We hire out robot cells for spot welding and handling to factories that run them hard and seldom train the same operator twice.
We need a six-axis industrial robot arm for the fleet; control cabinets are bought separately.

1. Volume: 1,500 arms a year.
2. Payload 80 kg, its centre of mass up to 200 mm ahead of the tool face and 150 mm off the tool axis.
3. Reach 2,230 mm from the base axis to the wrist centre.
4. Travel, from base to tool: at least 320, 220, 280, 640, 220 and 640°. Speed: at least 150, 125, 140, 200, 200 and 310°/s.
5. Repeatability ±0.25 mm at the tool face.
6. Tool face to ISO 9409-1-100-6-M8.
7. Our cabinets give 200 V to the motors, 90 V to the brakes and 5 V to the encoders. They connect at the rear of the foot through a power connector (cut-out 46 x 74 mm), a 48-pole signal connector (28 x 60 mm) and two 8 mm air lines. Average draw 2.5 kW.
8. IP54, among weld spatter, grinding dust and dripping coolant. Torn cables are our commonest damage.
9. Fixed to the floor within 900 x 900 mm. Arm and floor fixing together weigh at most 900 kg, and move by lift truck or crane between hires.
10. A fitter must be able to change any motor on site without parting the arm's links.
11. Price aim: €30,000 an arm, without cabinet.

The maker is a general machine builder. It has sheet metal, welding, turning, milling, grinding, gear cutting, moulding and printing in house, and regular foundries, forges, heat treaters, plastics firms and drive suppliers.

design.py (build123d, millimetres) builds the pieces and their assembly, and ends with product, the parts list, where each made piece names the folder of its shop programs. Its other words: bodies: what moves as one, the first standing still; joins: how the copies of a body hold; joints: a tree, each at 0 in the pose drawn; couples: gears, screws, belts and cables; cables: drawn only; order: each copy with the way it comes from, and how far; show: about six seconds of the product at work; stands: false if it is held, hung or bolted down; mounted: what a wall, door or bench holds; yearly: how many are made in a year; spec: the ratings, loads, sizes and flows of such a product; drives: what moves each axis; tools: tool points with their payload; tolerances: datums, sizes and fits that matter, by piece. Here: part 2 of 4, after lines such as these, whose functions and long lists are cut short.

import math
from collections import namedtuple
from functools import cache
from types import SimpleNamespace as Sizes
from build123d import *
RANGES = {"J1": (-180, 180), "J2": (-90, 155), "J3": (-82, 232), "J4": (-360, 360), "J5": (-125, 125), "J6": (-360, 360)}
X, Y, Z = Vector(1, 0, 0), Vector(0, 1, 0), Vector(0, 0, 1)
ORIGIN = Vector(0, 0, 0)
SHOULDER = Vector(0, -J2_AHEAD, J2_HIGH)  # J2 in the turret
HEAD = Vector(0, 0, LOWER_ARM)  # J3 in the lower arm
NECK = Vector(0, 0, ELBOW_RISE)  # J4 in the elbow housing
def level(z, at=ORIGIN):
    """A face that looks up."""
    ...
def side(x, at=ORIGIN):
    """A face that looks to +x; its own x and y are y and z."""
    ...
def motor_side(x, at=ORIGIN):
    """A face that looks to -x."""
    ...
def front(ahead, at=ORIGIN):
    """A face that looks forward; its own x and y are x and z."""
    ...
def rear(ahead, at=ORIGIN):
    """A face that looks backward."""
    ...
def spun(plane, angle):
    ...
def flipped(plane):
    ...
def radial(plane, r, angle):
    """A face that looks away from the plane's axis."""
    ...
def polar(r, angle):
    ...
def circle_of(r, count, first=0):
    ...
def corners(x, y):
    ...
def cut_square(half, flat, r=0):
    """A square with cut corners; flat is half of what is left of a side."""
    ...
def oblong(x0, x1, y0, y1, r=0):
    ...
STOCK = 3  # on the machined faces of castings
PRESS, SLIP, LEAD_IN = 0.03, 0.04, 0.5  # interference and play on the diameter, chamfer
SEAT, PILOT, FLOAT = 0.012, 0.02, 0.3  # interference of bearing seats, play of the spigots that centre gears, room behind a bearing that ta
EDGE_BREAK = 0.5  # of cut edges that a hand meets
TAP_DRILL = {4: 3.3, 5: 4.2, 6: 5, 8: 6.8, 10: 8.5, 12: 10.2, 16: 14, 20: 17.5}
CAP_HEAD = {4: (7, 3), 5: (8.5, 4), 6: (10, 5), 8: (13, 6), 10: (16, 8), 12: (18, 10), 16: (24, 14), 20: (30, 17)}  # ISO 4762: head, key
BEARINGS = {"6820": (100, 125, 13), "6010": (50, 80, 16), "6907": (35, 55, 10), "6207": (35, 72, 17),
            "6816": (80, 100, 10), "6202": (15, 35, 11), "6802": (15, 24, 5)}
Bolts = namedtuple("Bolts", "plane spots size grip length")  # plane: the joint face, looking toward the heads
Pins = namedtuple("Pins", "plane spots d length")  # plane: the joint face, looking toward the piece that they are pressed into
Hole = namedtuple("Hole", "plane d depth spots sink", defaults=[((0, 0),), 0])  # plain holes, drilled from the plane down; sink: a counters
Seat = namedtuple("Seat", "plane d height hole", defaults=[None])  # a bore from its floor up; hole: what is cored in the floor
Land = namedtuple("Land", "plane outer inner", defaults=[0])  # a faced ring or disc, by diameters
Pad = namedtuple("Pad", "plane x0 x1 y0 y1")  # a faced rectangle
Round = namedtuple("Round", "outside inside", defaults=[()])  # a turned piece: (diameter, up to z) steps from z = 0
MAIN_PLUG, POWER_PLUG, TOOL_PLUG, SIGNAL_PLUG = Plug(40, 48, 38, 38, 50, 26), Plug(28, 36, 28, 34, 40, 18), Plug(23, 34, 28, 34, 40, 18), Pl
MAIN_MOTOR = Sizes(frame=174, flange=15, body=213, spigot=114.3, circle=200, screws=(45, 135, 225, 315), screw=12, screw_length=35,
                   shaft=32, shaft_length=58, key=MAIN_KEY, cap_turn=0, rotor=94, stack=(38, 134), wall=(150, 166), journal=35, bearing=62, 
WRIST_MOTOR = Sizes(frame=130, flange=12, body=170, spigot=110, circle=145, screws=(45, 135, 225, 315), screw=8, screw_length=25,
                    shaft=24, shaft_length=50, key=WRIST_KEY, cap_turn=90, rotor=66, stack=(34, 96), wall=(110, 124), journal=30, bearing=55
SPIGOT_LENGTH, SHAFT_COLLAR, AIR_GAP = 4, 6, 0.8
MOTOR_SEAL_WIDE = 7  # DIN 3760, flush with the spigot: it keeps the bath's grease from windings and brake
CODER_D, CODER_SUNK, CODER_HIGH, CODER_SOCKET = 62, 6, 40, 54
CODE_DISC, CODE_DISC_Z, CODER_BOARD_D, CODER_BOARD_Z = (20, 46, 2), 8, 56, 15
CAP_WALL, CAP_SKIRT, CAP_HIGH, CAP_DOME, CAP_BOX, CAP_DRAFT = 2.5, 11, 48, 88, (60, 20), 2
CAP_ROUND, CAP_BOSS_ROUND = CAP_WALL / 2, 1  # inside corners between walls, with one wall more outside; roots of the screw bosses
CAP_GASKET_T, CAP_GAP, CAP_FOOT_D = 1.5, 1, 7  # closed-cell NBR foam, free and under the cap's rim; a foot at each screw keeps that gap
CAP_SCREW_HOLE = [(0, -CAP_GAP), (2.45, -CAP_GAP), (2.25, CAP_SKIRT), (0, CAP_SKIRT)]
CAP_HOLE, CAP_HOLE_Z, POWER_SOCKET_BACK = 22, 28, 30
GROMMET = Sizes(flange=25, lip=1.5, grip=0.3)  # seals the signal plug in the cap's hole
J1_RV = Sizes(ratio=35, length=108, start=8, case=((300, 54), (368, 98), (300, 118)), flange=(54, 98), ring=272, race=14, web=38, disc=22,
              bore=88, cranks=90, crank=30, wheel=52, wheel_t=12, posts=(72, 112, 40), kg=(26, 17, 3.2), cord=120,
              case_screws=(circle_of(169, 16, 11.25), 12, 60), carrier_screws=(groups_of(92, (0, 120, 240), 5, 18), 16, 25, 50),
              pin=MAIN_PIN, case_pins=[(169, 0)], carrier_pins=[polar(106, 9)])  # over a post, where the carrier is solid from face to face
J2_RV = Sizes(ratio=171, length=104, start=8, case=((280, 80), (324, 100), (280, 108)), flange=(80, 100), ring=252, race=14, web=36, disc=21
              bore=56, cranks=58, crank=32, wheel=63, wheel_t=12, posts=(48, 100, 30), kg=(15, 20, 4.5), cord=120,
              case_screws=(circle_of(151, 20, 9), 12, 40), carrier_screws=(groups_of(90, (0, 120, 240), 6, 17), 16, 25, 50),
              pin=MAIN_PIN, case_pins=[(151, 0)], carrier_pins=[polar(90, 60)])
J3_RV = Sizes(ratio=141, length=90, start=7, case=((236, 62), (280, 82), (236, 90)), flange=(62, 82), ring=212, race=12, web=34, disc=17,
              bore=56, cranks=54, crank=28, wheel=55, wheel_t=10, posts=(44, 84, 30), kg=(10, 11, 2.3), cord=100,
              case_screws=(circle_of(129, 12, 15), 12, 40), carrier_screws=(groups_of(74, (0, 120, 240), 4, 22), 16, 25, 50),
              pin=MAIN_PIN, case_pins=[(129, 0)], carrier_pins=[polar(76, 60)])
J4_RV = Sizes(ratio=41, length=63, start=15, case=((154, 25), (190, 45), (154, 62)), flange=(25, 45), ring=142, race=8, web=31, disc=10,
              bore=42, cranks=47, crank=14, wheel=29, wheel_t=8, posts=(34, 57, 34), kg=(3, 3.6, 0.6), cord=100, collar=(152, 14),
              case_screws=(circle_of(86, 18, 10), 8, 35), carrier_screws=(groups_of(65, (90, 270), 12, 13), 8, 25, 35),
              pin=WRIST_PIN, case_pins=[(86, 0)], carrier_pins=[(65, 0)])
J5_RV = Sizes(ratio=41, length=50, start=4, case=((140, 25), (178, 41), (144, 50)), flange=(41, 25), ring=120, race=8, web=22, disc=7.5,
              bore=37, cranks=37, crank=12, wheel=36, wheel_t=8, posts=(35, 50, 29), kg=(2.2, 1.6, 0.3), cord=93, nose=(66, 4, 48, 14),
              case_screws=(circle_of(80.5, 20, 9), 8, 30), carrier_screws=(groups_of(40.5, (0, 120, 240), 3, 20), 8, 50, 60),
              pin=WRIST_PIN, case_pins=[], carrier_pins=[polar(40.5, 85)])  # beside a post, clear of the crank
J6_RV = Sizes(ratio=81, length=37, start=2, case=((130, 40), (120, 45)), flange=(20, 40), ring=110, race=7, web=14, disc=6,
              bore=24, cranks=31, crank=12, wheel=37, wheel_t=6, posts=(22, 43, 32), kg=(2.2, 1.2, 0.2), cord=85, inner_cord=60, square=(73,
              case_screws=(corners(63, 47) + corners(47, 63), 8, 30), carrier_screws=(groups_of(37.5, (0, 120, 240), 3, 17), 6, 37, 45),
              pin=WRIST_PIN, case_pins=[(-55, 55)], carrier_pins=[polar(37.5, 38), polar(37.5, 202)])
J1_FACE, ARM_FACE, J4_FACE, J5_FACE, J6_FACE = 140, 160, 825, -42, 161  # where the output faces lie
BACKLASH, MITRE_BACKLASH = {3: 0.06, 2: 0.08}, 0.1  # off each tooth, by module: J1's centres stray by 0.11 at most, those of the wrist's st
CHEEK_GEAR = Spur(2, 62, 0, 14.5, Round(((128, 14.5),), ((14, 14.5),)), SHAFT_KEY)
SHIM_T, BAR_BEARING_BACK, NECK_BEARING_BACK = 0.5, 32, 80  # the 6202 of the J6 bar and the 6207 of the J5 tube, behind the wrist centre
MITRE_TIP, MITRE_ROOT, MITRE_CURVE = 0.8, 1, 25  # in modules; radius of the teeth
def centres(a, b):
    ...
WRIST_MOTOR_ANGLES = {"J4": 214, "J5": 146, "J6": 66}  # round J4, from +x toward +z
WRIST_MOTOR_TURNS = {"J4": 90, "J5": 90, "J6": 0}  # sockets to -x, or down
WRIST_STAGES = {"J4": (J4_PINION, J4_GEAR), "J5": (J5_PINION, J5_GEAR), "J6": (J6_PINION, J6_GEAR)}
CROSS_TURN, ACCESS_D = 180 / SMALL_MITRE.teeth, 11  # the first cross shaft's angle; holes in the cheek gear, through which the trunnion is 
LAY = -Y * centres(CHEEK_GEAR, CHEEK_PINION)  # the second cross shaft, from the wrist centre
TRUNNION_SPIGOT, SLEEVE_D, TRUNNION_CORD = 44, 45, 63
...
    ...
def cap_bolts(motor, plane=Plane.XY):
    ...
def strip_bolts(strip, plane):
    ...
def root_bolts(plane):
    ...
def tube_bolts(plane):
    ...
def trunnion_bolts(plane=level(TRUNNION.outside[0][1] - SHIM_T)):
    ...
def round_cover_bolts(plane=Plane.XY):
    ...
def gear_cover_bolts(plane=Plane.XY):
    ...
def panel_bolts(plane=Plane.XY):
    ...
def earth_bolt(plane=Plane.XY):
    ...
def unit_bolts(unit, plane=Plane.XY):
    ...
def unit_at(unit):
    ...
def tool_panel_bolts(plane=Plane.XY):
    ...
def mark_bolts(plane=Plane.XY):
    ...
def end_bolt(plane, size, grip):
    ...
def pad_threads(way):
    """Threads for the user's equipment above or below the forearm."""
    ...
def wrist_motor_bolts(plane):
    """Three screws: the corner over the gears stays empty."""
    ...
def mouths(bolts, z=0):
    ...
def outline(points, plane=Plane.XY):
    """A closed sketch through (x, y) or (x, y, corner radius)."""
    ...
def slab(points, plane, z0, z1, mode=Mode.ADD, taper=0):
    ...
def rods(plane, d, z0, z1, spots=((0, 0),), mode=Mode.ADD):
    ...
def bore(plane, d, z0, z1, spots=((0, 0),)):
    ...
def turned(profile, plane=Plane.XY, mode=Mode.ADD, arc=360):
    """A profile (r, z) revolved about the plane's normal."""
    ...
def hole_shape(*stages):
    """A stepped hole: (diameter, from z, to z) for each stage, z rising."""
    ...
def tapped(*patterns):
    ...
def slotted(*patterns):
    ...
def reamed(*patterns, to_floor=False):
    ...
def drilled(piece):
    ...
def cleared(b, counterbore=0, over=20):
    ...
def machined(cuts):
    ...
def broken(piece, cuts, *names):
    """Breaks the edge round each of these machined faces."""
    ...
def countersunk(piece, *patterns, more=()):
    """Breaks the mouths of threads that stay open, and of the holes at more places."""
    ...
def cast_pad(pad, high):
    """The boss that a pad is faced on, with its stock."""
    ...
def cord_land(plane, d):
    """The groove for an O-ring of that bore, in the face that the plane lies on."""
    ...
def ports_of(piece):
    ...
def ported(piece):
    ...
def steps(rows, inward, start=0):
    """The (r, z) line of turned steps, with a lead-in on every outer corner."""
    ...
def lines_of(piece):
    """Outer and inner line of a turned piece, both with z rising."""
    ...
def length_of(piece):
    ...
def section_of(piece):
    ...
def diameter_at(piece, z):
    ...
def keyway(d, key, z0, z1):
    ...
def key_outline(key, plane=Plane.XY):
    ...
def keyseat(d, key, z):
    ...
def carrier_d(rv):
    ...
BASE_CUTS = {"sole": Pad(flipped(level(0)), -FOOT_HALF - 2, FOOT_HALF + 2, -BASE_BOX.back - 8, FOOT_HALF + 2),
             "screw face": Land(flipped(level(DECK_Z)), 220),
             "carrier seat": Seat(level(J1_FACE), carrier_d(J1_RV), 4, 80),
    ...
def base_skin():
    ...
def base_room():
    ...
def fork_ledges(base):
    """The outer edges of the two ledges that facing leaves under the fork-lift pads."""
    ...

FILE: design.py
@cache
def make_base():
    with BuildPart() as base:
        add(base_skin())
        add(base_room(), mode=Mode.SUBTRACT)
        machined(BASE_CUTS)
        broken(base, BASE_CUTS, "panel face", "stop pad")
        chamfer(fork_ledges(base), EDGE_BREAK)
        cleared(FOOT_BOLTS._replace(grip=FOOT_T - 1), 40, 4)
        cleared(carrier_bolts(J1_RV, level(J1_FACE)))
        tapped(tube_bolts(level(DECK_Z)), panel_bolts(PANEL_AT), earth_bolt(PANEL_AT), *FORK_THREADS, STOP_THREADS, SWITCH_THREADS, *(strip_bolts(CLAMP, at) for at in BASE_CLAMPS))
        slotted(FOOT_PINS, carrier_pins(J1_RV, level(J1_FACE)))
        ported("Base")
        countersunk(base, *FORK_THREADS, STOP_THREADS, more=[port.plane.offset(port.sunk).origin for port in ports_of("Base")])
        drilled("Base")
    return base.part


# ================================================================ turret
J1_MOTOR, J2_MOTOR = level(TURRET_TOP, J1_MOTOR_AT), motor_side(J2_MOTOR_X, SHOULDER)
TURRET_CUTS = {"J1 case face": Land(flipped(level(TURRET_Z)), 388, 280),
               "J1 case seat": Seat(flipped(level(TURRET_Z + 21)), 300, 21, 280),  # guides the turret for 7 before the 6820 slides into its seat
               "bearing seat": Seat(flipped(level(J1_BEARING_Z[1] + 13 + FLOAT)), 125 + SLIP, 13.2 + FLOAT, 104),
               "inner ring relief": Land(flipped(level(J1_BEARING_Z[1] + 15)), 118, 100),
               "striker pad": STRIKER_SEAT,
               "top": Pad(level(TURRET_TOP), -140, 112, -72, 290),
               "seal seat": Seat(level(J1_SEAL_Z), J1_SEAL[1], J1_SEAL[2], 104),
               "J1 motor seat": Seat(J1_MOTOR.offset(-6), MAIN_MOTOR.spigot, 6, 84),
               "J2 case face": Land(side(J2_CASE_X, SHOULDER), 340, 260),
               "J2 case seat": Seat(side(J2_CASE_X - 9, SHOULDER), 280, 9, 174),
               "J2 wheel room": Seat(side(J2_CASE_X - 19, SHOULDER), 182, 10),
               "J2 motor face": Land(J2_MOTOR, 236, 100),
               "J2 motor seat": Seat(J2_MOTOR.offset(-20), MAIN_MOTOR.spigot, 20)}


def stop_frame(j2):
    """The lower arm's stop lug at a J2 angle: x runs out from the axis, y forward."""
    return spun(side(0), 90 + STOP_ANGLE + j2)


def reducer_room(motor_x, case_x, spigot, wheels):
    r, hole = spigot / 2 - STOCK, MAIN_MOTOR.spigot / 2 - STOCK
    return [(0, motor_x - 10), (hole, motor_x - 10), (hole, motor_x + 18), (wheels / 2, motor_x + 18, 2), (wheels / 2 + 1, case_x - 6), (r, case_x - 6), (r, case_x + 10), (0, case_x + 10)]


@cache
def turret_skin():
    lug = stop_frame(RANGES["J2"][0] - OVERTRAVEL)
    back_stop = [SHOULDER + lug.from_local_coords((r, -STOP_HALF - BUFFER[2], 0)) for r in (218, 130)]
    with BuildPart() as turret:
        turned(TURRET_DISC)
        loft([outline(oblong(-h, h, -h, h, r), level(z, J1_MOTOR_AT)) for z, h, r in PEDESTAL], ruled=True)
        slab(oblong(36, 108, -50, 50, 10), Plane.XY, 312, TURRET_TOP + STOCK)
        slab(oblong(-18, 56, -50, 50, 10), TRUNK_POST_AT, -22, STOCK)
        slab(oblong(-15, 38, -33, 33, 5), REST_PAD, -50, 0)
        with BuildPart() as apron:
            slab(APRON, Plane.XY, 243, 263)
            fillet(apron.edges().group_by(Axis.Z)[-1], 5)
        cast_pad(STRIKER_SEAT, 7)
        with BuildPart() as web:
            slab(WEB + [(back_stop[0].Y, back_stop[0].Z, 6), (back_stop[1].Y, back_stop[1].Z)], side(0), POCKET_X + 3, J2_CASE_X - 1)
            fillet(web.edges().group_by(Axis.X)[0] + web.edges().group_by(Axis.X)[-1], 3)
        turned(BARREL, side(0, SHOULDER))
        turned(HOOD, spun(side(0, SHOULDER), HOOD_ARC[0]), arc=HOOD_ARC[1])
        for limit in RANGES["J2"]:
            way, face = math.copysign(1, limit), STOP_HALF + BUFFER[2]
            frame = stop_frame(limit + way * OVERTRAVEL)
            slab(oblong(*STOP_BLOCK.radii, way * face, way * (face + STOP_BLOCK.thick), 3), Plane(SHOULDER, frame.x_dir, X), *STOP_BLOCK.x)
        with BuildPart() as boss:
            slab(SIDE_BOSS, Plane.XY, 262, 330)
            fillet(boss.edges().group_by(Axis.Z)[-1], 4)
        for angle in BARREL_RIBS:  # behind the reducer's screws
            slab([(140, 2), (150, 2), (166, 10, 3), (167, 28), (140, 28)], Plane(SHOULDER, Vector(0, *polar(1, angle)), Vector(0, *polar(1, angle - 90))), -6, 6)
        slab(oblong(-22, 40, -22, 22, 8), level(0, SHOULDER), 135, TOP_BOSS_HIGH, taper=4)
        turned(MOTOR_POCKET, side(0, SHOULDER), Mode.SUBTRACT)
        with BuildPart(mode=Mode.SUBTRACT):
            slab(WEB_POCKET, side(0), POCKET_X, -4)
            rods(side(0, SHOULDER), 312, POCKET_X, 0, mode=Mode.SUBTRACT)
        with BuildPart(mode=Mode.SUBTRACT):
            slab(WEB_POCKET, side(0), 20, J2_CASE_X)
            rods(side(0, SHOULDER), 338, 10, 70, mode=Mode.SUBTRACT)
    return turret.part


@cache
def turret_room():
    with BuildPart() as room:
        turned(TURRET_ROOM)
        turned([(0, 267), (26, 267), (41, 277, 4), (42, 337), (54, 337), (54, 350), (0, 350)], level(0, J1_MOTOR_AT))
        turned(reducer_room(J2_MOTOR_X, J2_CASE_X, J2_RV.case[2][0], 174), side(0, SHOULDER))
    return room.part


TURRET_THREADS = [case_bolts(J1_RV, level(J1_FACE)), motor_bolts(MAIN_MOTOR, J1_MOTOR), *(strip_bolts(*pair) for pair in ((POST, POST_AT), (POST, TRUNK_POST_AT), (REST, REST_AT), (DOG, DOG_AT))),
                  STRIKER_THREADS, case_bolts(J2_RV, motor_side(ARM_FACE, SHOULDER)), motor_bolts(MAIN_MOTOR, J2_MOTOR)]
TURRET_PINS = [case_pins(J1_RV, level(J1_FACE)), case_pins(J2_RV, motor_side(ARM_FACE, SHOULDER))]


@cache
def make_turret():
    with BuildPart() as turret:
        add(turret_skin())
        add(turret_room(), mode=Mode.SUBTRACT)
        machined(TURRET_CUTS)
        broken(turret, TURRET_CUTS, "J1 case face", "top", "J2 case face")  # the striker pad lies level with the first
        tapped(*TURRET_THREADS)
        countersunk(turret, STRIKER_THREADS)
        slotted(*TURRET_PINS)
        ported("Turret")
        drilled("Turret")
    return turret.part


# ================================================================ lower arm
ARM_CUTS = {"J2 carrier seat": Seat(motor_side(ARM_FACE), carrier_d(J2_RV), 4, 0),
            "J3 carrier seat": Seat(motor_side(ARM_FACE, HEAD), carrier_d(J3_RV), 4, 0),
            "J2 screw face": Land(side(DISH_X), DISHES[0] - 6),
            "J3 screw face": Land(side(DISH_X, HEAD), DISHES[1] - 6),
            "harness bosses": Pad(side(ARM_BOSS_X), -72, 72, 195, 690)}
ARM_THREADS = [strip_bolts(GUARD, GUARD_AT), *(strip_bolts(CLAMP, at) for at in ARM_CLAMPS), mark_bolts(MARK_PLATES["Lower arm"])]
ARM_BOLTS = [carrier_bolts(J2_RV, motor_side(ARM_FACE)), carrier_bolts(J3_RV, motor_side(ARM_FACE, HEAD))]
ARM_PINS = [carrier_pins(J2_RV, motor_side(ARM_FACE)), carrier_pins(J3_RV, motor_side(ARM_FACE, HEAD))]


def elbow_stop(end, j3=0):
    """A face of the lug for J3's lower (0) or upper (1) end, as the elbow housing sees it at a J3 angle; its own x runs out from the axis."""
    frame = spun(side(0), ELBOW_LUG.angles[end] - 90 + j3)
    return Plane(ORIGIN, frame.x_dir, frame.y_dir * (2 * end - 1))


def beam_section(z, x0, x1, half, wall=0):
    """A box section that leans in from the parting toward both faces."""
    x0, x1, half, r = x0 + wall, x1 - wall, half - wall, BEAM_CORNER - wall / 2
    inner, outer = (half - abs(x - ARM_PARTING) * math.tan(math.radians(2)) for x in (x0, x1))
    return outline([(x0, -inner, r), (ARM_PARTING, -half), (x1, -outer, r), (x1, outer, r), (ARM_PARTING, half), (x0, inner, r)], level(z))


@cache
def arm_skin():
    with BuildPart() as arm:
        loft([beam_section(*row) for row in BEAM])
        turned(LOWER_HUB, spun(side(0), -90))
        turned(UPPER_HUB, spun(side(0, HEAD), 90))
        with BuildPart() as lug:
            slab(oblong(*STOP_RADII, -STOP_HALF, STOP_HALF, 5), stop_frame(0), 34, 140)
            fillet(lug.edges().group_by(Axis.X)[0], 3)
        slab([(below * math.tan(math.radians(angle)), -below, r) for angle, below, r in oblong(*ELBOW_LUG.angles, *ELBOW_LUG.below, 4)], side(0, HEAD), ELBOW_LUG.x, 150)
        loft([outline(oblong(140, r, -w, w, 4), spun(side(x), 146)) for x, r, w in HUB_PAD], ruled=True)
        for at, rv, dish in ((ORIGIN, J2_RV, DISHES[0]), (HEAD, J3_RV, DISHES[1])):
            r = rv.case[0][0] / 2 + 3
            turned([(0, 90), (r + 2, 90), (r, ARM_FACE - 4, 3), (0, ARM_FACE - 4)], side(0, at), Mode.SUBTRACT)
            turned([(0, 260), (dish / 2 + 3, 260), (dish / 2, DISH_X + STOCK, 3), (0, DISH_X + STOCK)], side(0, at), Mode.SUBTRACT)
        for at in ARM_CLAMPS:
            slab(CLAMP_PAD, at, STOCK, -18, taper=-3)
        slab(mark_plate_edge(), MARK_PLATES["Lower arm"], 0, -12, taper=-5)
        for spot in mouths(ARM_THREADS[0]):
            turned([(0, -18), (14, -18), (11, STOCK), (0, STOCK)], side(0, spot))
    return arm.part


@cache
def arm_room():
    with BuildPart() as room:
        loft([beam_section(*row, BEAM_WALL) for row in BEAM[:-1]])
        slab(corners(300, 300), Plane.XY, *BEAM_HOLLOW, Mode.INTERSECT)
        for at, hub in ((ORIGIN, LOWER_HUB), (HEAD, UPPER_HUB)):
            bore(side(0, at), 2 * hub[1][0] - 2, 90, ARM_FACE + 10)
        with BuildPart(mode=Mode.SUBTRACT) as backing:
            slab(LUG_BACKING.edge, stop_frame(0), *LUG_BACKING.x, taper=3)
            fillet(backing.edges().group_by(Axis.X)[-1], 5)
        fillet(room.edges(Select.NEW), 4)
        rods(side(0), ARM_WINDOW_D, 200, 250, [(0, z) for z in ARM_WINDOWS])
    return room.part


@cache
def make_lower_arm():
    with BuildPart() as arm:
        add(arm_skin())
        add(arm_room(), mode=Mode.SUBTRACT)
        machined(ARM_CUTS)
        broken(arm, ARM_CUTS, "harness bosses")
        for bolts in ARM_BOLTS:
            cleared(bolts)
        tapped(*ARM_THREADS)
        slotted(*ARM_PINS)
        ported("Lower arm")
        drilled("Lower arm")
    return arm.part

# ================================================================ elbow housing
def wrist_motor_at(axis):
    x, z = polar(centres(*WRIST_STAGES[axis]), WRIST_MOTOR_ANGLES[axis])
    return spun(rear(MOTOR_WALL, NECK + Vector(x, 0, z)), WRIST_MOTOR_TURNS[axis])


def pinion_room(axis):
    """Its radius, and its depth from the motor's face."""
    pinion = WRIST_STAGES[axis][0]
    return max(36, pinion.blank.outside[-1][0] / 2 + 4), SHAFT_COLLAR + pinion.end + 3


J3_MOTOR, WRIST_MOTORS = motor_side(J3_MOTOR_X), {axis: wrist_motor_at(axis) for axis in WRIST_STAGES}
ELBOW_CUTS = {"J3 case face": Seat(side(J3_CASE_X), 286, 22, 226),
              "J3 case seat": Seat(side(J3_CASE_X - 9), 236, 9, 172),
              "J3 motor face": Land(J3_MOTOR, 236, 100),
              "J3 motor seat": Seat(J3_MOTOR.offset(-20), MAIN_MOTOR.spigot, 20),
              "root face": Land(front(ROOT, NECK), 250, 170),
              "root seat": Seat(front(248, NECK), ROOT_PILOT, ROOT - 248),
              "O-ring groove": cord_land(front(ROOT, NECK), ROOT_CORD),
              "motor wall": Pad(rear(MOTOR_WALL, NECK), -170, 104, -148, 20),
              "J4 motor wall": Pad(rear(MOTOR_WALL, NECK), -170, -32, 20, 136),
              **{f"{axis} motor seat": Seat(at.offset(-6), WRIST_MOTOR.spigot, 6, 2 * pinion_room(axis)[0]) for axis, at in WRIST_MOTORS.items()}}
ELBOW_THREADS = [case_bolts(J3_RV, motor_side(ARM_FACE)), motor_bolts(MAIN_MOTOR, J3_MOTOR), root_bolts(front(ROOT, NECK)),
                 *(wrist_motor_bolts(at) for at in WRIST_MOTORS.values())]
ELBOW_JIG_THREADS = [strip_bolts(BRACKET, BRACKET_AT), strip_bolts(CLAMP, ELBOW_CLAMP), tool_panel_bolts(TOOL_PANEL_AT)]
ELBOW_PINS = [case_pins(J3_RV, motor_side(ARM_FACE)), root_pin(front(ROOT, NECK))]


@cache
def elbow_skin():
    with BuildPart() as elbow:
        turned(ELBOW_DRUM, side(0))
        slab(ELBOW_RELIEF, Plane.XY, -200, 200, Mode.SUBTRACT)
        slab([(-80, 60), (-50, 60), (10, 118, 20), (10, 200), (-80, 200)], front(0), -200, 200, Mode.SUBTRACT)
        with BuildPart() as chin:
            slab(CHIN, side(0), *CHIN_X)
            fillet(chin.edges().group_by(Axis.X)[0] + chin.edges().group_by(Axis.X)[-1], 7)
        faces = [elbow_stop(end, limit + math.copysign(OVERTRAVEL, limit)) for end, limit in enumerate(RANGES["J3"])]
        dog = [faces[end].from_local_coords((r, 0, ELBOW_BUFFER[2])) for end, r, _ in oblong(0, 1, *ELBOW_DOG.radii)]
        slab([(p.Y, p.Z, 4) for p in dog], side(0), *ELBOW_DOG.x)
        turned(ELBOW_NECK, spun(front(0, NECK), -90))
        with BuildPart() as wall:
            slab(MOTOR_PLATE, front(0, NECK), MOTOR_WALL + 1, MOTOR_WALL + 26)
            fillet(wall.edges().group_by(Axis.Y)[0], 5)
        for axis, at in WRIST_MOTORS.items():
            r, deep = pinion_room(axis)
            slab(oblong(-64, 64, -64, 64, 18), at, -2, STOCK)
            turned([(0, 20), (62, 20), (r + 10, 48, 30), (r + 8, deep + 8, 12), (0, deep + 8)], flipped(at))
        slab(TOP_LUG, front(0, NECK), 256, ROOT - 1)
        for lug in (SIDE_LUG, CORNER_LUG):
            slab(lug, front(0, NECK), 264, ROOT - 1)
        rods(VENT_AT, 22, -40, 2)
        slab(CLAMP_PAD, ELBOW_CLAMP, -34, 0)
        slab(oblong(-10, 13, -40, 40, 6), TOOL_PANEL_AT, -60, 0)
        turned([(r, x + J3_MOTOR_X - J2_MOTOR_X, *f) for r, x, *f in MOTOR_POCKET], side(0), Mode.SUBTRACT)
        turned(ELBOW_POCKET, side(0), Mode.SUBTRACT)
        slab(oblong(-8, 48, -26, 26, 8), STOP_FLAT, 0, 22, Mode.SUBTRACT)
        with BuildSketch(DRAIN_AT.offset(2)):
            SlotOverall(*DRAIN)
        extrude(amount=-26, mode=Mode.SUBTRACT)
    return elbow.part


@cache
def elbow_room():
    with BuildPart() as room:
        turned(GEAR_ROOM, spun(front(0, NECK), -90))
        slab(CHIN_ROOM, side(0), CHIN_X[0] + 18, CHIN_X[1] - 14)
        for axis, at in WRIST_MOTORS.items():
            r, deep = pinion_room(axis)
            turned([(0, -10), (52, -10), (52, 3), (r, 3), (r, deep, 3), (0, deep)], flipped(at))
        turned(reducer_room(J3_MOTOR_X, J3_CASE_X, J3_RV.case[2][0], 172), side(0))
        rods(side(0), 280, J3_CASE_X + STOCK, 104)
    return room.part


@cache
def make_elbow_housing():
    with BuildPart() as elbow:
        add(elbow_skin())
        add(elbow_room(), mode=Mode.SUBTRACT)
        machined(ELBOW_CUTS)
        tapped(*ELBOW_THREADS, *ELBOW_JIG_THREADS)
        slotted(ELBOW_PINS[0])
        reamed(ELBOW_PINS[1])
        ported("Elbow housing")
        drilled("Elbow housing")
    return elbow.part


# ================================================================ forearm
FOREARM_CUTS = {"boss end": Land(flipped(level(FOREARM_BEARINGS[0])), 110, 60),
                "pilot end": Land(flipped(level(ROOT - 8)), 200, 120),
                "rear bearing seat": Seat(flipped(level(FOREARM_BEARINGS[0] + 16)), 80 - SEAT, 16, 66),
                "rear seal seat": Seat(flipped(level(FOREARM_SEALS[0] + 8)), 72, 11, 66),
                "screw face": Land(level(ROOT + ROOT_FLANGE), 250, 183),  # runs out in the cast fillet
                "tip face": Land(level(TIP), 194, 140),
                "J4 case seat": Seat(level(TIP - 18), 154, 18, 128),
                "front bearing seat": Seat(level(FOREARM_BEARINGS[1] - FLOAT), 80 - SEAT, 28, 66),
                "front seal seat": Seat(level(FOREARM_SEALS[1]), 72, 10.7, 66),
                **{name: Pad(pad_threads(way).plane, FOREARM_PADS[0] - 36, FOREARM_PADS[1] + 36, -20, 20) for name, way in (("upper pads", 1), ("lower pads", -1))}}
FOREARM_THREADS = [case_bolts(J4_RV, flipped(level(J4_FACE))), pad_threads(1), pad_threads(-1)]
FOREARM_PINS = [root_pin(flipped(level(ROOT))), case_pins(J4_RV, flipped(level(J4_FACE)))]


@cache
def forearm_skin():
    long, wide = FOREARM_PAD.long / 2, FOREARM_PAD.wide / 2
    with BuildPart() as forearm:
        turned(FOREARM_SKIN, spun(Plane.XY, -30))
        for at in FOREARM_PADS:
            for way, high in FOREARM_PAD.high.items():
                slab(oblong(-long - 2, long + 2, -wide - 2, wide + 2, 10), Plane((0, 0, at), Z, Y * way), 48, high + STOCK, taper=5)
                fillet(forearm.edges(Select.NEW), 5)
    return forearm.part


@cache
def forearm_room():
    with BuildPart() as room:
        turned(FOREARM_ROOM)
    return room.part


@cache
def make_forearm():
    r = (ROOT_PILOT - PILOT) / 2
    with BuildPart() as forearm:
        add(forearm_skin())
        add(forearm_room(), mode=Mode.SUBTRACT)
        machined(FOREARM_CUTS)
        broken(forearm, FOREARM_CUTS, "tip face", "upper pads", "lower pads")
        turned([(r, ROOT), (130, ROOT), (130, ROOT - 8), (r - LEAD_IN, ROOT - 8), (r, ROOT - 8 + LEAD_IN)], mode=Mode.SUBTRACT)
        cleared(root_bolts(level(ROOT)))
        tapped(*FOREARM_THREADS)
        countersunk(forearm, pad_threads(1), pad_threads(-1))
        slotted(*FOREARM_PINS)
        ported("Forearm")
        drilled("Forearm")
    return forearm.part


# ================================================================ wrist
WRIST_CUTS = {"back face": Land(rear(-WRIST_BACK - 3), 174, 60),
              "screw face": Land(front(J4_RV.carrier_screws[2] - WRIST_BACK), 220, 114),
              "J4 carrier seat": Seat(rear(-WRIST_BACK), J4_RV.collar[0], 3, NECK_CORE),
              "spacer bore": Seat(rear(-NECK_BEARING_BACK - BEARINGS["6207"][2] + 1), SPACER_BORE, WRIST_BACK - NECK_BEARING_BACK - BEARINGS["6207"][2] + 1),
              "bearing seat": Seat(rear(SHIM_T + SLIP - NECK_BEARING_BACK), 72 + SEAT, BEARINGS["6207"][2] - 1 + SHIM_T + SLIP, NECK_CORE),
              "J5 carrier face": Land(motor_side(J5_FACE), 108, 50),
              "J5 carrier seat": Seat(motor_side(-20), J5_RV.nose[0], 22, 52),
              "mark pad": Pad(MARK_THREADS.plane, MARK_PAD.back[0] - 2, MARK_PAD.back[1] + 2, -52, 52),
              "trunnion face": Land(TRUNNION_FACE, 84, 30),
              "O-ring groove": cord_land(TRUNNION_FACE, TRUNNION_CORD),
              "trunnion seat": Seat(TRUNNION_FACE.offset(-15.5), TRUNNION_SPIGOT, 15.5)}
WRIST_THREADS = [carrier_bolts(J5_RV, motor_side(J5_FACE)), trunnion_bolts(TRUNNION_FACE), MARK_THREADS, mark_bolts(MARK_PLATES["Wrist body"])]
NECK_THREADS = WRIST_THREADS[0]._replace(spots=WRIST_THREADS[0].spots[:3], length=64)  # these three are tapped through into the neck's bore
WRIST_PINS = [carrier_pins(J4_RV, rear(-WRIST_BACK)), carrier_pins(J5_RV, motor_side(J5_FACE))]


@cache
def wrist_skin():
    end, r = WRIST_HALF + STOCK, NOSE_D / 2
    with BuildPart() as body:
        turned(WRIST_NECK, rear(0))
        turned([(0, -end), (52, -end), (52, -24, 3), (r, -22, 3), (r, end), (0, end)], spun(side(0), 180))
        a, b = MARK_PAD.back
        slab([(a, 0), (a + 1.5, -MARK_PAD.half, 3), (b - 1.5, -MARK_PAD.half, 3), (b, 0), (b - 1.5, MARK_PAD.half, 3), (a + 1.5, MARK_PAD.half, 3)], side(0), MARK_PAD.x - STOCK, -73)
        slab(oblong(a + 8, b - 2, 0.5 - MARK_PAD.half, MARK_PAD.half - 0.5), side(0), -74, -60)
    return body.part


@cache
def wrist_room():
    with BuildPart() as room:
        turned(WRIST_ROOM, rear(0))
        turned([(0, -55), (30, -55), (30, -23), (25, -23), (25, 27), (19, 27), (19, 55), (0, 55)], spun(side(0), 180))
    return room.part


@cache
def make_wrist_body():
    with BuildPart() as body:
        add(wrist_skin())
        add(wrist_room(), mode=Mode.SUBTRACT)
        machined(WRIST_CUTS)
        broken(body, WRIST_CUTS, "back face", "mark pad")
        bore(rear(0), NECK_BORE, NECK_BORE_END, NECK_BEARING_BACK)
        cleared(carrier_bolts(J4_RV, rear(-WRIST_BACK)))
        tapped(*WRIST_THREADS)
        tapped(NECK_THREADS)
        countersunk(body, MARK_THREADS)
        slotted(*WRIST_PINS)
        ported("Wrist body")
        drilled("Wrist body")
    return body.part


SWING_CUTS = {"cover face": Pad(side(CHEEK_X), -126, 80, -80, 80),
              "bearing seat": Seat(side(TRUNNION_SEAL_X + TRUNNION_SEAL[2]), BEARINGS["6816"][1] + SLIP, CHEEK_FLOOR - TRUNNION_SEAL_X - TRUNNION_SEAL[2], SEAL_SHOULDER),
              "seal seat": Seat(side(TRUNNION_SEAL_X), *TRUNNION_SEAL[1:], SEAL_SHOULDER),
              "sleeve seat": Seat(side(28, LAY), SLEEVE_D, CHEEK_FLOOR - SHIM_T - 28),
              "sleeve face": Land(side(CHEEK_FLOOR - SHIM_T, LAY), 56, 40),
              "J5 case face": Land(motor_side(RIM_X), 186, 130),
              "J5 case seat": Seat(motor_side(1 - SWING_GAP), 140 + RIM_PLAY, 1 - SWING_GAP - RIM_X, 108),
              "J6 case face": Pad(front(SWING_FACE), -76, CHEEK_X + 6, -76, 76),
              "J6 case seat": Seat(front(SWING_FACE - 5.5), 120, 5.5, 84)}
SWING_THREADS = [gear_cover_bolts(side(CHEEK_X)), case_bolts(J5_RV, motor_side(J5_FACE)), case_bolts(J6_RV, rear(J6_FACE))]
SWING_PIN = case_pins(J6_RV, rear(J6_FACE))
FLANGE_DOWELS = [Pins(flipped(Plane.XY), [spot], *J6_RV.pin) for spot in J6_RV.carrier_pins]  # both carry torque; the pilot centres


def pear(centre, r, end, half, plane, corner=0):
    """A circle at (centre, 0) with tangents to a straight end, which lies toward -x."""
    angle = math.degrees(math.atan2(half, end - centre) - math.acos(r / math.hypot(half, end - centre)))
    x, y = polar(r, angle)
    with BuildSketch(plane) as sketch:
        with BuildLine():
            ThreePointArc((centre + x, -y), (centre + r, 0), (centre + x, y))
            Polyline((centre + x, y), (end, half), (end, -half), (centre + x, -y))
        make_face()
        if corner:
            fillet(sketch.vertices().group_by(Axis.X)[0], corner)
    return sketch.sketch


@cache
def swing_skin():
    half, flat = J6_RV.square
    with BuildPart() as swing:
        slab(cut_square(half, flat, 8), front(0), BRIDGE_FOOT, SWING_FACE + STOCK)
        extrude(pear(LAY.Y, BRIDGE_R, -BRIDGE_FOOT, half, side(-flat + 4)), 2 * flat - 8, dir=X)
        for way in (-1, 1):
            loft([outline([(way * x, z) for x, z in ((SWING_GAP, -h), (-out - c, -h), (-out, c - h), (-out, h - c), (-out - c, h), (SWING_GAP, h))], front(ahead))
                  for ahead, out, h, c in SWING_CHEEK])
        turned(SWING_RIM, side(0))
        extrude(pear(0, CHEEK_R, -SWING_FACE - STOCK, flat - 2, side(SWING_GAP)), CHEEK_X + STOCK - SWING_GAP, dir=X)
    return swing.part


@cache
def swing_room():
    with BuildPart() as room:
        rods(side(0), 134, -80, -SWING_GAP)
        rods(side(0), SEAL_SHOULDER, SWING_GAP - 1, CHEEK_FLOOR)
        rods(side(0), CHEEK_ROOMS[0], CHEEK_FLOOR, CHEEK_X + 10)
        rods(side(0, LAY), CHEEK_ROOMS[1], CHEEK_FLOOR + 2, CHEEK_X + 10)
        turned([(0, -26), (24, -26, 8), (24, 29), (20, 29), (20, CHEEK_X), (0, CHEEK_X)], side(0, LAY))
        turned([(0, 92), (22, 92), (30, 104), (44, 114), (44, 134), (0, 134)], front(0))
    return room.part


@cache
def make_swing_housing():
    with BuildPart() as swing:
        add(swing_skin())
        add(swing_room(), mode=Mode.SUBTRACT)
        machined(SWING_CUTS)
        broken(swing, SWING_CUTS, "cover face", "J5 case face", "J6 case face")
        tapped(*SWING_THREADS)
        slotted(SWING_PIN)
        ported("Swing housing")
        drilled("Swing housing")
    return swing.part


def gear_cover_outline():
    return pear(0, CHEEK_R, 1 - SWING_FACE, J6_RV.square[1] - 1, Plane.XY, 10)


def gasket_window():
    with BuildSketch() as window:
        for x, d in zip((0, LAY.Y), CHEEK_ROOMS):
            with Locations((x, 0)):
                Circle(d / 2)
    return window.sketch


@cache
def make_gear_cover():
    with BuildPart() as cover:
        extrude(gear_cover_outline(), GEAR_COVER_T)
        chamfer(cover.edges().group_by(Axis.Z)[-1], LEAD_IN)
        bore(Plane.XY, CHEEK_ROOMS[0] - 8, 0, GEAR_COVER_ROOM)
        bore(Plane.XY, 36, 0, GEAR_COVER_ROOM, [(LAY.Y, 0)])
        cleared(gear_cover_bolts(), 9.5)
    return cover.part


@cache
def make_gear_cover_gasket():
    with BuildPart() as gasket:
        extrude(gear_cover_outline(), GASKET_T)
        extrude(gasket_window(), GASKET_T, mode=Mode.SUBTRACT)
        cleared(gear_cover_bolts())
    return gasket.part


@cache
def make_round_cover_gasket():
    with BuildPart() as gasket:
        turned(oblong(J5_RV.ring / 2 + 0.25, ROUND_COVER.d / 2, 0, GASKET_T))
        cleared(round_cover_bolts())
    return gasket.part


def round_cover_lines():
    c, pilot = ROUND_COVER, (J5_RV.ring - 0.1) / 2
    return ([(pilot - LEAD_IN, -c.pilot), (pilot, LEAD_IN - c.pilot), (pilot, 0), (c.d / 2, 0), (c.d / 2, c.rim), (c.crown / 2 + 2, c.high - 2), (c.crown / 2 - 1, c.high)],
            [(c.room / 2, -c.pilot), (c.room / 2, c.deep), (0, c.deep), (0, c.high)])


@cache
def make_round_cover():
    outer, inner = round_cover_lines()
    with BuildPart() as cover:
        turned(outer + inner[::-1])
        cleared(round_cover_bolts(), 12)
        ported("Round cover")
    return cover.part


@cache
def make_tool_flange():
    with BuildPart() as flange:
        turned(section_of(FLANGE))
        bore(Plane.XY, 8, 0, length_of(FLANGE), FLANGE_THREADS + FLANGE_PINS)
        bore(Plane.XY, FLANGE_LOBE_D, FLANGE.inside[0][1], length_of(FLANGE), FLANGE_LOBES)
        tapped(carrier_bolts(J6_RV, flipped(Plane.XY)))
        slotted(*FLANGE_DOWELS)
        drilled("Tool flange")
    return flange.part


# ================================================================ gears, shafts and sleeves
def half_tooth(module, teeth, r, backlash):
    """Half the angle that an involute tooth of 20 degrees takes at radius r."""
    pitch, pressure = module * teeth / 2, math.radians(20)
    at = math.acos(min(pitch * math.cos(pressure) / r, 1))
    return math.degrees((math.pi * module / 2 - backlash) / (2 * pitch) + math.tan(pressure) - pressure - math.tan(at) + at)


def tooth_outline(gear):
    m, z = gear.module, gear.teeth
    root, tip = m * (z / 2 - 1.25), m * (z / 2 + 1)
    foot = max(m * z / 2 * math.cos(math.radians(20)), root + 0.3 * m)
    flank = [(r, half_tooth(m, z, r, BACKLASH[m])) for r in (tip, (foot + tip) / 2, foot)] + [(root, 0.3 * 180 / z + 0.7 * half_tooth(m, z, root, BACKLASH[m]))]
    edges = []
    for k in range(z):
        up, down, after = ([polar(r, n * 360 / z + way * a) for r, a in flank] for n, way in ((k, -1), (k, 1), (k + 1, -1)))
        edges += [Edge.make_line(up[3], up[2]), Edge.make_three_point_arc(*up[2::-1]), Edge.make_line(up[0], down[0]),
                  Edge.make_three_point_arc(*down[:3]), Edge.make_line(down[2], down[3]), Edge.make_line(down[3], after[3])]
    return Face(Wire(edges)).moved(Pos(Z=gear.start))


def bore_of(gear):
    return min(d for d, _ in gear.blank.inside)


def centre_gear_bolts(plane=Plane.XY):
    return Bolts(plane, circle_of(72, 6), 8, 10, 20)


def access_holes():
    return Hole(spun(level(CHEEK_GEAR.end), -CROSS_TURN), ACCESS_D, CHEEK_GEAR.end, trunnion_bolts().spots)


@cache
def make_spur_gear(gear):
    with BuildPart() as wheel:
        extrude(tooth_outline(gear), gear.end - gear.start, dir=Z)
        turned(section_of(Round(tuple((min(d, gear.module * (gear.teeth - 3)), z) for d, z in gear.blank.outside))))
        turned([(0, 0), *lines_of(gear.blank)[1], (0, length_of(gear.blank))], mode=Mode.SUBTRACT)
        if gear.key:
            keyway(bore_of(gear), gear.key, 0, length_of(gear.blank))
        else:
            cleared(centre_gear_bolts())
        if gear is CHEEK_GEAR:
            holes = access_holes()
            bore(holes.plane, holes.d, -holes.depth, 0, holes.spots)
    return wheel.part


def on_cone(mitre, height, part=1.0):
    """(r, z) of a point on the back cone, so high over the pitch cone, drawn toward the apex to that part."""
    r, lift = mitre.module * mitre.teeth / 2, height * math.sqrt(0.5)
    return (r + lift) * part, (r - lift) * part


def toe_part(mitre):
    return 1 - mitre.face / (mitre.module * mitre.teeth * math.sqrt(0.5))


def mitre_lines(mitre):
    """The blank, apex at the origin and hub toward +z."""
    tip, heel = on_cone(mitre, MITRE_TIP * mitre.module), on_cone(mitre, -1.6 * mitre.module)
    toe = math.floor(2 * on_cone(mitre, -MITRE_ROOT * mitre.module, toe_part(mitre))[1]) / 2
    r, hub = mitre.bore / 2, mitre.hub / 2
    mouth = [*steps([mitre.pocket], True, toe)[:2], (mitre.pocket[0] / 2, mitre.pocket[1]), (r, mitre.pocket[1])] if mitre.pocket else [(r, toe)]
    return ([(tip[0] * toe / tip[1], toe), tip, heel, (hub, heel[1]), (hub, mitre.back - LEAD_IN), (hub - LEAD_IN, mitre.back)],
            [*mouth, (r, mitre.back - 0.3), (r + 0.3, mitre.back)])


def mitre_gap(mitre):
    """Corners of one tooth gap at the heel, from tip to tip, about the +x side."""
    m, z = mitre.module, mitre.teeth * math.sqrt(2)
    flank = []
    for height in (-MITRE_ROOT, -0.5, 0, 0.45, MITRE_TIP + 0.2):
        r = m * (z / 2 + height)
        along, across = polar(r, 180 / z - half_tooth(m, z, r, MITRE_BACKLASH))
        x, up = on_cone(mitre, along - m * z / 2)
        flank.append(Vector(x, across, up))
    return [Vector(p.X, -p.Y, p.Z) for p in flank[::-1]] + flank


@cache
def make_mitre_gear(mitre, hand):
    (outer, inner), middle = mitre_lines(mitre), (1 + toe_part(mitre)) / 2
    twists = {part: hand * math.degrees(mitre.module * mitre.teeth * (part - middle) ** 2 / (2 * MITRE_CURVE * part)) for part in (0.62, 0.77, 0.92, 1.07)}
    with BuildPart() as gap:
        loft([Face(Wire.make_polygon([(p * part).rotate(Axis.Z, twist) for p in mitre_gap(mitre)])) for part, twist in twists.items()])
    with BuildPart() as gear:
        turned(outer + inner[::-1])
        with PolarLocations(0, mitre.teeth, 180 / mitre.teeth):
            add(gap.part, mode=Mode.SUBTRACT)
        keyway(mitre.bore, mitre.key, 0, mitre.back)
    return gear.part


def keyseats_of(shaft, keys):
    return [(round(diameter_at(shaft, z)), key, z) for key, z in keys]


def shaft_end_bolts(shaft):
    return [] if shaft.inside else [end_bolt(at, 5, 2.5) for at in (flipped(level(0)), level(length_of(shaft)))]


@cache
def make_shaft(shaft, keys):
    with BuildPart() as piece:
        turned(section_of(shaft))
        for seat in keyseats_of(shaft, keys):
            keyseat(*seat)
        tapped(*shaft_end_bolts(shaft))
    return piece.part


@cache
def make_sleeve(sleeve):
    with BuildPart() as piece:
        turned(section_of(sleeve))
    return piece.part


TRUNNION_CUTS = {"O-ring groove": cord_land(flipped(level(TRUNNION.outside[0][1])), TRUNNION_CORD)}


def trunnion_lines():
    """Its turned steps, with the long lead-in to the seal's track."""
    (outer, inner), r, face = lines_of(TRUNNION), TRUNNION_SEAL[0] / 2, TRUNNION.outside[0][1]
    cone = {(r - LEAD_IN, face): (r - TRACK_LEAD_IN[0], face), (r, face + LEAD_IN): (r, face + TRACK_LEAD_IN[1])}
    return [cone.get(point, point) for point in outer], inner


@cache
def make_trunnion():
    outer, inner = trunnion_lines()
    with BuildPart() as trunnion:
        turned(outer + inner[::-1])
        machined(TRUNNION_CUTS)
        cleared(trunnion_bolts(), 9.5)
    return trunnion.part


@cache
def make_trunnion_shim():
    hole, d, t = TRUNNION_SHIM
    with BuildPart() as shim:
        turned(oblong(hole / 2, d / 2, 0, t))
        cleared(trunnion_bolts(Plane.XY))
    return shim.part


@cache
def make_cable_tube():
    with BuildPart() as tube:
        turned(section_of(CABLE_TUBE))
        cleared(tube_bolts(level(TUBE_FLANGE_T)))
    return tube.part


@cache
def make_tube_gasket():
    with BuildPart() as gasket:
        turned(oblong(J1_SEAL[0] / 2 + 0.5, TUBE_FLANGE_D / 2, 0, GASKET_T))
        cleared(tube_bolts(level(GASKET_T)))
    return gasket.part


# ================================================================ sheet metal, buffers and caps
def strip_section(strip):
    """Both faces of a bent strip; bends have an inner radius of one thickness."""
    points = [Vector(*p) for p in strip.path]
    ways = [(b - a).normalized() for a, b in zip(points, points[1:])]
    faces = {1: [], -1: []}
    for p, a, b in zip(points, ways[:1] + ways, ways + ways[-1:]):
        out, turn = Z.cross(a + b) * (strip.t / 2 / (1 + a.dot(b))), a.cross(b).Z
        for way, face in faces.items():
            face.append((p.X + way * out.X, p.Y + way * out.Y, 0 if abs(turn) < 1e-6 else strip.t * (1 if turn * way > 0 else 2)))
    return faces[-1] + faces[1][::-1]


def make_strip(strip, name=None):
    (x0, z0), (x1, z1) = strip.path[-2:]
    with BuildPart() as piece:
        slab(strip_section(strip), Plane.XZ, -strip.width / 2, strip.width / 2)
        for x, y, z, d in strip.holes:
            bore(Plane((x, y, z), z_dir=Z if z < strip.t else (z1 - z0, 0, x0 - x1)), 6 if d == TAP_DRILL[6] else d, -strip.t, strip.t)
        drilled(name)
    return piece.part


@cache
def make_connector_panel():
    w, h, t = PANEL_SIZE
    with BuildPart() as panel:
        slab(oblong(-w / 2, w / 2, -h / 2, h / 2, 5), Plane.XY, 0, t)
        cleared(panel_bolts())
        cleared(earth_bolt())
        bore(Plane.XY, AIR_THREAD + 0.5, 0, t, AIR_INLETS)
        for unit, (x, wide, high) in PANEL_UNITS.items():
            slab(oblong(x - wide / 2, x + wide / 2, -high / 2, high / 2, 2), Plane.XY, 0, t, Mode.SUBTRACT)
            tapped(unit_bolts(unit, unit_at(unit)))
    return panel.part

def panel_gasket_edges():
    """Its outline, and its window."""
    (w, h, _), (half, low, high) = PANEL_SIZE, BASE_MOUTH
    return oblong(-w / 2, w / 2, -h / 2, h / 2, 5), oblong(-half, half, (low - high) / 2, (high - low) / 2, 5)


@cache
def make_panel_gasket():
    edge, window = panel_gasket_edges()
    with BuildPart() as gasket:
        slab(edge, Plane.XY, 0, GASKET_T)
        slab(window, Plane.XY, 0, GASKET_T, Mode.SUBTRACT)
        cleared(panel_bolts())
        cleared(earth_bolt())
    return gasket.part


@cache
def make_tool_panel():
    *edges, t = TOOL_PANEL
    with BuildPart() as panel:
        slab(oblong(*edges, 6), Plane.XY, 0, t)
        cleared(tool_panel_bolts())
        bore(Plane.XY, TOOL_PLUG.thread + 0.5, 0, t, [TOOL_SOCKET_AT])
        bore(Plane.XY, AIR_THREAD + 0.5, 0, t, AIR_AT)
    return panel.part


def mark_plate_edge():
    long, wide, _ = MARK_PLATE
    return oblong(-long / 2, long / 2, -wide / 2, wide / 2, 2)


@cache
def make_mark_plate():
    with BuildPart() as plate:
        slab(mark_plate_edge(), Plane.XY, 0, MARK_PLATE[2])
        bore(Plane.XY, ZERO_MARK[0], 0, MARK_PLATE[2])
        cleared(mark_bolts())
    return plate.part


@cache
def make_buffer(long, wide, t):
    with BuildPart() as pad:
        slab(oblong(-long / 2, long / 2, -wide / 2, wide / 2, 2), Plane.XY, 0, t)
    return pad.part


def octagon(across, r=0):
    return cut_square(across / 2, across / 2 * math.tan(math.pi / 8), r)


@cache
def cap_form(frame, wall=0):
    """The encoder cap's outside, or with wall its inside."""
    (reach, half), corner = CAP_BOX, CAP_ROUND + CAP_WALL - wall
    with BuildPart() as skirt:
        slab(octagon(frame - 2 * wall, 8 - wall), Plane.XY, 0, CAP_SKIRT - wall, taper=CAP_DRAFT)
        fillet(skirt.edges().group_by(Axis.Z)[-1], corner)
    with BuildPart() as dome:
        turned([(0, 0), (CAP_DOME / 2 + 2 - wall, 0), (CAP_DOME / 2 - wall, CAP_HIGH - 9 - wall / 2, 6 - wall), (CAP_DOME / 2 - 10 - wall / 2, CAP_HIGH - wall, 6 - wall), (0, CAP_HIGH - wall)])
    with BuildPart() as bulges:
        slab(oblong(10, reach - wall, wall - half, half - wall, 6 - wall), Plane.XY, 0, CAP_HIGH - 3 - wall, taper=CAP_DRAFT)
        fillet(bulges.edges().group_by(Axis.Z)[-1], corner)
        for angle in range(45, 360, 90):
            turned([(0, 0), (9 - wall, 0), (8 - wall, 31 - wall, corner), (0, 31 - wall)], spun(level(0, Vector(*polar(CAP_DOME / 2, angle))), angle + 180))
    with BuildPart() as form:
        add([dome.part, bulges.part, skirt.part])
        fillet(new_edges(dome.part, bulges.part, skirt.part, combined=form.part), CAP_ROUND + wall)
    return form.part


@cache
def cap_room(frame):
    with BuildPart() as room:
        add(cap_form(frame, CAP_WALL))
        for angle in range(45, 360, 90):
            slab(oblong(frame / 2 - 11.5, frame / 2 + 6, -4.5, 4.5, 4), spun(Plane.XY, angle), 0, CAP_SKIRT, Mode.SUBTRACT, taper=-1)
            fillet(room.edges(Select.NEW), CAP_BOSS_ROUND)
    return room.part


@cache
def make_encoder_cap(frame):
    with BuildPart() as cap:
        add(cap_form(frame))
        add(cap_room(frame), mode=Mode.SUBTRACT)
        for spot in mouths(cap_bolts(Sizes(frame=frame))):
            rods(level(0, spot), CAP_FOOT_D, -CAP_GAP, 0)
            turned(CAP_SCREW_HOLE, level(0, spot), Mode.SUBTRACT)
        bore(side(0, Z * CAP_HOLE_Z), CAP_HOLE, CAP_DOME / 2, CAP_BOX[0])
    return cap.part


def cap_gasket_holes(motor):
    """Middle and diameter of its window, and of the holes for the cap's feet."""
    return [((0, 0), 2 * brake_room(motor)), *((spot, CAP_FOOT_D) for spot in cap_bolts(motor).spots)]


@cache
def make_cap_gasket(size):
    m = MOTORS[size]
    with BuildPart() as gasket:
        slab(motor_section(m), Plane.XY, 0, CAP_GASKET_T)
        for spot, d in cap_gasket_holes(m):
            bore(Plane.XY, d, 0, CAP_GASKET_T, [spot])
    return gasket.part


# ================================================================ bought: standard parts
def hexagon(across):
    return circle_of(across / math.sqrt(3), 6)


@cache
def make_screw(size, length):
    """Class 12.9."""
    head, key = CAP_HEAD[size]
    with BuildPart() as screw:
        turned([(0, -length), (size / 2 - 0.5, -length), (size / 2, 0.5 - length), (size / 2, 0), (head / 2, 0), (head / 2, 0.9 * size), (head / 2 - 0.1 * size, size), (0, size)])
        slab(hexagon(key), Plane.XY, 0.45 * size, size, Mode.SUBTRACT)
    return screw.part


@cache
def make_washer(hole, d, t):
    with BuildPart() as washer:
        turned(oblong(hole / 2, d / 2, 0, t))
    return washer.part


@cache
def make_nut(size, across, high):
    with BuildPart() as nut:
        slab(hexagon(across), Plane.XY, 0, high)
        bore(Plane.XY, size, 0, high)
    return nut.part


@cache
def make_dowel(d, length):
    with BuildPart() as pin:
        turned(section_of(Round(((d, length),))))
    return pin.part


@cache
def make_key(key):
    with BuildPart() as piece:
        extrude(key_outline(key), key.h)
    return piece.part


def ball_row(d, outer, wide):
    """The radii of a bearing's inner raceway and of its outer ring's bore, and half the width of its balls."""
    low, high = d / 2 + 0.1 * (outer - d), outer / 2 - 0.12 * (outer - d)
    return low, high, min(0.5 * (high - low), 0.4 * wide)


@cache
def make_inner_ring(d, outer, wide):
    (low, _, ball), deep = ball_row(d, outer, wide), 0.04 * (outer - d)
    groove = [(low + rise, wide / 2 + way * (ball / 2 + rise)) for way, rise in ((-1, deep), (-1, 0), (1, 0), (1, deep))]
    with BuildPart() as ring:
        turned([(d / 2, 0), (low + deep, 0), *groove, (low + deep, wide), (d / 2, wide)])
    return ring.part


@cache
def make_outer_ring(d, outer, wide, gap=0.05):
    """With its row of balls as one ring."""
    low, high, ball = ball_row(d, outer, wide)
    low += gap
    with BuildPart() as ring:
        turned([(outer / 2, 0), (outer / 2, wide), (high, wide), (high, wide / 2 + ball), (low + ball / 2, wide / 2 + ball), (low, wide / 2 + ball / 2),
                (low, wide / 2 - ball / 2), (low + ball / 2, wide / 2 - ball), (high, wide / 2 - ball), (high, 0)])
    return ring.part


@cache
def make_unit_bearing(d, outer, wide):
    """A bearing inside a bought motor or reducer, both rings as one."""
    rings = [make_inner_ring(d + 0.1, outer, wide), make_outer_ring(d, outer, wide, -0.2)]
    with BuildPart() as bearing:
        add(rings)
    return bearing.part


@cache
def make_lip_seal(d, outer, wide):
    r, out, t = d / 2, outer / 2 + 0.1, (outer - d) / 8
    with BuildPart() as seal:
        turned([(out, 0), (out, wide), (r + 0.6, wide), (r + 0.6, wide / 2), (r - LIP_GRIP, wide / 3), (r - LIP_GRIP, wide / 4), (r + t, wide / 5), (r + t + 0.6, wide - t), (out - t, wide - t), (out - t, 0)])
    return seal.part


@cache
def make_o_ring(d):
    with BuildPart() as ring:
        Torus((d + CORD) / 2, CORD / 2)
    return ring.part


def cord_groove(plane, d):
    """For an O-ring of that bore, in the face that the plane lies on, cut along its normal."""
    r, (wide, deep) = (d + CORD) / 2, CORD_GROOVE
    turned(oblong(r - wide / 2, r + wide / 2, 0, deep), plane, Mode.SUBTRACT)


@cache
def make_edge_grommet():
    r = TUBE_BORE / 2
    with BuildPart() as grommet:
        turned([(r - 1.5, -10), (r + 0.2, -10), (r + 0.2, 0), (r + 4.5, 0), (r + 4.5, 3, 1), (r - 1.5, 3, 2.5)])
    return grommet.part


def grommet_seat():
    """The outer mouth of the cap's hole, in its leaning wall."""
    x, z = polar(1, CAP_DRAFT)
    return Plane((CAP_BOX[0] - CAP_HOLE_Z * z / x, 0, CAP_HOLE_Z), Y, (x, 0, z))


@cache
def make_cap_grommet():
    r, waist, out, lip = SIGNAL_PLUG.nut / 2 - GROMMET.grip, CAP_HOLE / 2, GROMMET.flange / 2, GROMMET.lip
    with BuildPart() as grommet:
        turned([(r, -CAP_WALL - lip), (waist, -CAP_WALL - lip), (out, -CAP_WALL), (waist, -CAP_WALL), (waist, 0), (out, 0), (out, lip, 1), (r, lip, 1)])
    return grommet.part


@cache
def make_insert(name):
    """As it is before its clamp squeezes it; the lips keep it in the hoop, and the cables off the hoop's edges."""
    half, across = INSERT.side / 2, front(0)
    with BuildPart() as insert:
        slab(oblong(-half - INSERT.squeeze, half + INSERT.squeeze, 0, INSERT.side + INSERT.squeeze, 2.5), across, -INSERT.long / 2, INSERT.long / 2)
        for way in (-1, 1):
            slab(oblong(-half - INSERT.lip, half + INSERT.lip, 0, INSERT.side + INSERT.lip, 2.5), across, way * (CLAMP.width + 1) / 2, way * INSERT.long / 2)
        for x, y, d in INSERT_WAYS[name].values():
            bore(across, d, -INSERT.long, INSERT.long, [(x, y)])
            slab(oblong(x, math.copysign(INSERT.side, x), y - INSERT.slit / 2, y + INSERT.slit / 2), across, -INSERT.long, INSERT.long, Mode.SUBTRACT)
    return insert.part


@cache
def make_grease_nipple():
    with BuildPart() as nipple:
        turned([(0, -6), (4, -6), (4, 5), (2.4, 6.5), (2.4, 8.5), (3.3, 10), (2.2, 12.5), (0, 12.5)])
        slab(hexagon(10), Plane.XY, 0, 4.5)
    return nipple.part


@cache
def make_reducing_bush():
    with BuildPart() as bush:
        rods(Plane.XY, 16, -BUSH.long, 0)
        slab(hexagon(BUSH.across), Plane.XY, 0, BUSH.high)
        bore(Plane.XY, 8, -BUSH.long, BUSH.high)
    return bush.part


# ================================================================ bought: motors
def motor_cord(motor):
    return round(motor.spigot + 5)


def motor_seal(motor):
    return motor.journal, motor.seal, MOTOR_SEAL_WIDE


def motor_section(motor):
    return octagon(motor.frame - 1, 8)


def brake_room(motor):
    return motor.frame / 2 - 15


def rotor_key_z(motor):
    return -(SHAFT_COLLAR + motor.shaft_length) / 2


def rotor_end_bolt(motor, plane=Plane.XY):
    return end_bolt(flipped(plane.offset(-motor.shaft_length)), 8, 4)


def power_socket(motor):
    return radial(level(motor.body - POWER_SOCKET_BACK), motor.frame / 2 + 5, motor.cap_turn)


def signal_socket():
    return side(CODER_SOCKET, Z * (CAP_GAP + CAP_HOLE_Z))


@cache
def make_motor_housing(size):
    m = MOTORS[size]
    room, seat, half = m.frame / 2 - 10, m.bearing / 2, m.plug.nut / 2 + 1
    with BuildPart() as housing:
        slab(cut_square(m.frame / 2, m.frame / 2 - m.screw, 4), Plane.XY, 0, m.flange)
        slab(motor_section(m), Plane.XY, m.flange, m.body)
        turned([(0, -SPIGOT_LENGTH), *steps([(m.spigot - PILOT, 1)], False, -SPIGOT_LENGTH), (0, 1)])
        slab(oblong(-half, half, -half, half, 4), power_socket(m), -6, 0)
        rods(power_socket(m), m.plug.thread, 0, 12)
        turned([(0, -5), (m.seal / 2, -5), (m.seal / 2, 4), (seat, 4), (seat, 20), (room, 20), (room, m.wall[0]), (seat, m.wall[0]),
                (seat, m.wall[1]), (brake_room(m), m.wall[1]), (brake_room(m), m.body), (0, m.body)], mode=Mode.SUBTRACT)
        cord_groove(Plane.XY, motor_cord(m))
        cleared(motor_bolts(m))
        tapped(cap_bolts(m, level(m.body)))
    return housing.part


@cache
def make_motor_stator(size):
    m = MOTORS[size]
    r, out, (a, b) = m.rotor / 2 + AIR_GAP, m.frame / 2 - 10, m.stack
    with BuildPart() as stator:
        turned([(r, a), (r + 3, a), (r + 5, a - 11), (out - 7, a - 11), (out - 5, a), (out, a), (out, b), (out - 5, b), (out - 7, b + 11), (r + 5, b + 11), (r + 3, b), (r, b)])
    return stator.part


@cache
def make_motor_rotor(size):
    m = MOTORS[size]
    rows = [(m.shaft - SLIP / 2, -SHAFT_COLLAR), (m.journal, m.stack[0]), (m.rotor, m.stack[1]), (m.journal, m.wall[1]), (20, m.body + 12)]
    with BuildPart() as rotor:
        turned([(0, -m.shaft_length), *steps(rows, False, -m.shaft_length), (0, rows[-1][1])])
        keyseat(m.shaft, m.key, rotor_key_z(m))
        tapped(rotor_end_bolt(m))
    return rotor.part


@cache
def make_motor_brake(size):
    m = MOTORS[size]
    r, a, b = m.brake / 2, m.wall[1], m.body - CODER_SUNK
    with BuildPart() as brake:
        turned([(m.bearing / 2 + 2, a), (r, a), (r, a + 5), (r - 6, a + 5), (r - 6, a + 11), (r, a + 11), (r, b), (10.2, b), (10.2, a + 2), (m.bearing / 2 + 2, a + 2)])
    return brake.part


@cache
def make_terminal_cover():
    with BuildPart() as cover:
        slab(oblong(-24, 24, -20, 20, 4), Plane.XY, 0, 6)
        slab(oblong(-12, 12, -20, 14, 4), Plane.XY, 6, 16)
    return cover.part


@cache
def make_pulse_coder():
    with BuildPart() as coder:
        turned([(10.2, -CODER_SUNK), (CODER_D / 2, -CODER_SUNK), (CODER_D / 2, CODER_HIGH - 3), (CODER_D / 2 - 3, CODER_HIGH), (0, CODER_HIGH), (0, 14), (10.2, 14)])
        rods(signal_socket(), SIGNAL_PLUG.thread + 5, -30, 0)
        add(hole_shape((CODER_BOARD_D - 4, 4, CODER_BOARD_Z), (CODER_BOARD_D, CODER_BOARD_Z, CODER_HIGH - 4)), mode=Mode.SUBTRACT)
        bore(signal_socket(), SIGNAL_PLUG.thread, -10, 0)
    return coder.part


@cache
def make_coder_board():
    """The pulse coder's own board: read head below, counter chip, backup capacitor and header above."""
    with BuildPart() as board:
        rods(Plane.XY, CODER_BOARD_D, 0, 1.6)
        slab(oblong(14, 22, -5, 5), Plane.XY, -4, 0)
        slab(corners(7, 7), Plane.XY, 1.6, 3)
        rods(Plane.XY, 11, 1.6, 7, [(-16, 8)])
        slab(oblong(17, 23, -8, 8), Plane.XY, 1.6, 9)
    return board.part


@cache
def make_power_plug(p):
    r, top = p.lead / 2, p.rise + p.body / 2
    with BuildPart() as plug:
        turned([(p.thread / 2, 0), (p.nut / 2, 0), (p.nut / 2, 16), (p.body / 2, 18), (p.body / 2, top, 8), (0, top), (0, 13), (p.thread / 2, 13)])
        turned([(0, 0), (r + 2, 0), (r + 2, p.run - 14), (r + 4, p.run - 14), (r + 4, p.run - 2), (r, p.run), (0, p.run)], side(0, Z * p.rise))
    return plug.part


@cache
def make_signal_plug():
    p = SIGNAL_PLUG
    with BuildPart() as plug:
        turned([(0, -8), (p.thread / 2, -8), (p.thread / 2, 0), (p.nut / 2, 0), (p.nut / 2, 15), (p.body / 2, 16), (p.body / 2, p.rise + 9, 4), (0, p.rise + 9)])
        rods(side(0, Z * p.rise), 13, 0, p.run)
    return plug.part


MOTORS = {"Main": MAIN_MOTOR, "Wrist": WRIST_MOTOR}
REDUCERS = {"J1": J1_RV, "J2": J2_RV, "J3": J3_RV, "J4": J4_RV, "J5": J5_RV, "J6": J6_RV}


# ================================================================ bought: cycloidal reducers; discs and cranks ride with the carrier
def disc_zone(rv):
    return rv.web, rv.web + 2 * rv.disc + 3


def case_cord(rv):
    return (rv.case[0][0] if rv is J5_RV else rv.case[-1][0]) + 3


def seal_sizes(rv):
    return carrier_d(rv), rv.ring, min(rv.race - 3, rv.web - rv.race - rv.start - 1)


def posts(rv, z0, z1, more, mode):
    low, high, half = rv.posts
    for middle in (0, 120, 240):
        turned(oblong(low - more, high + more, z0, z1), spun(Plane.XY, middle - half - more), mode, 2 * (half + more))
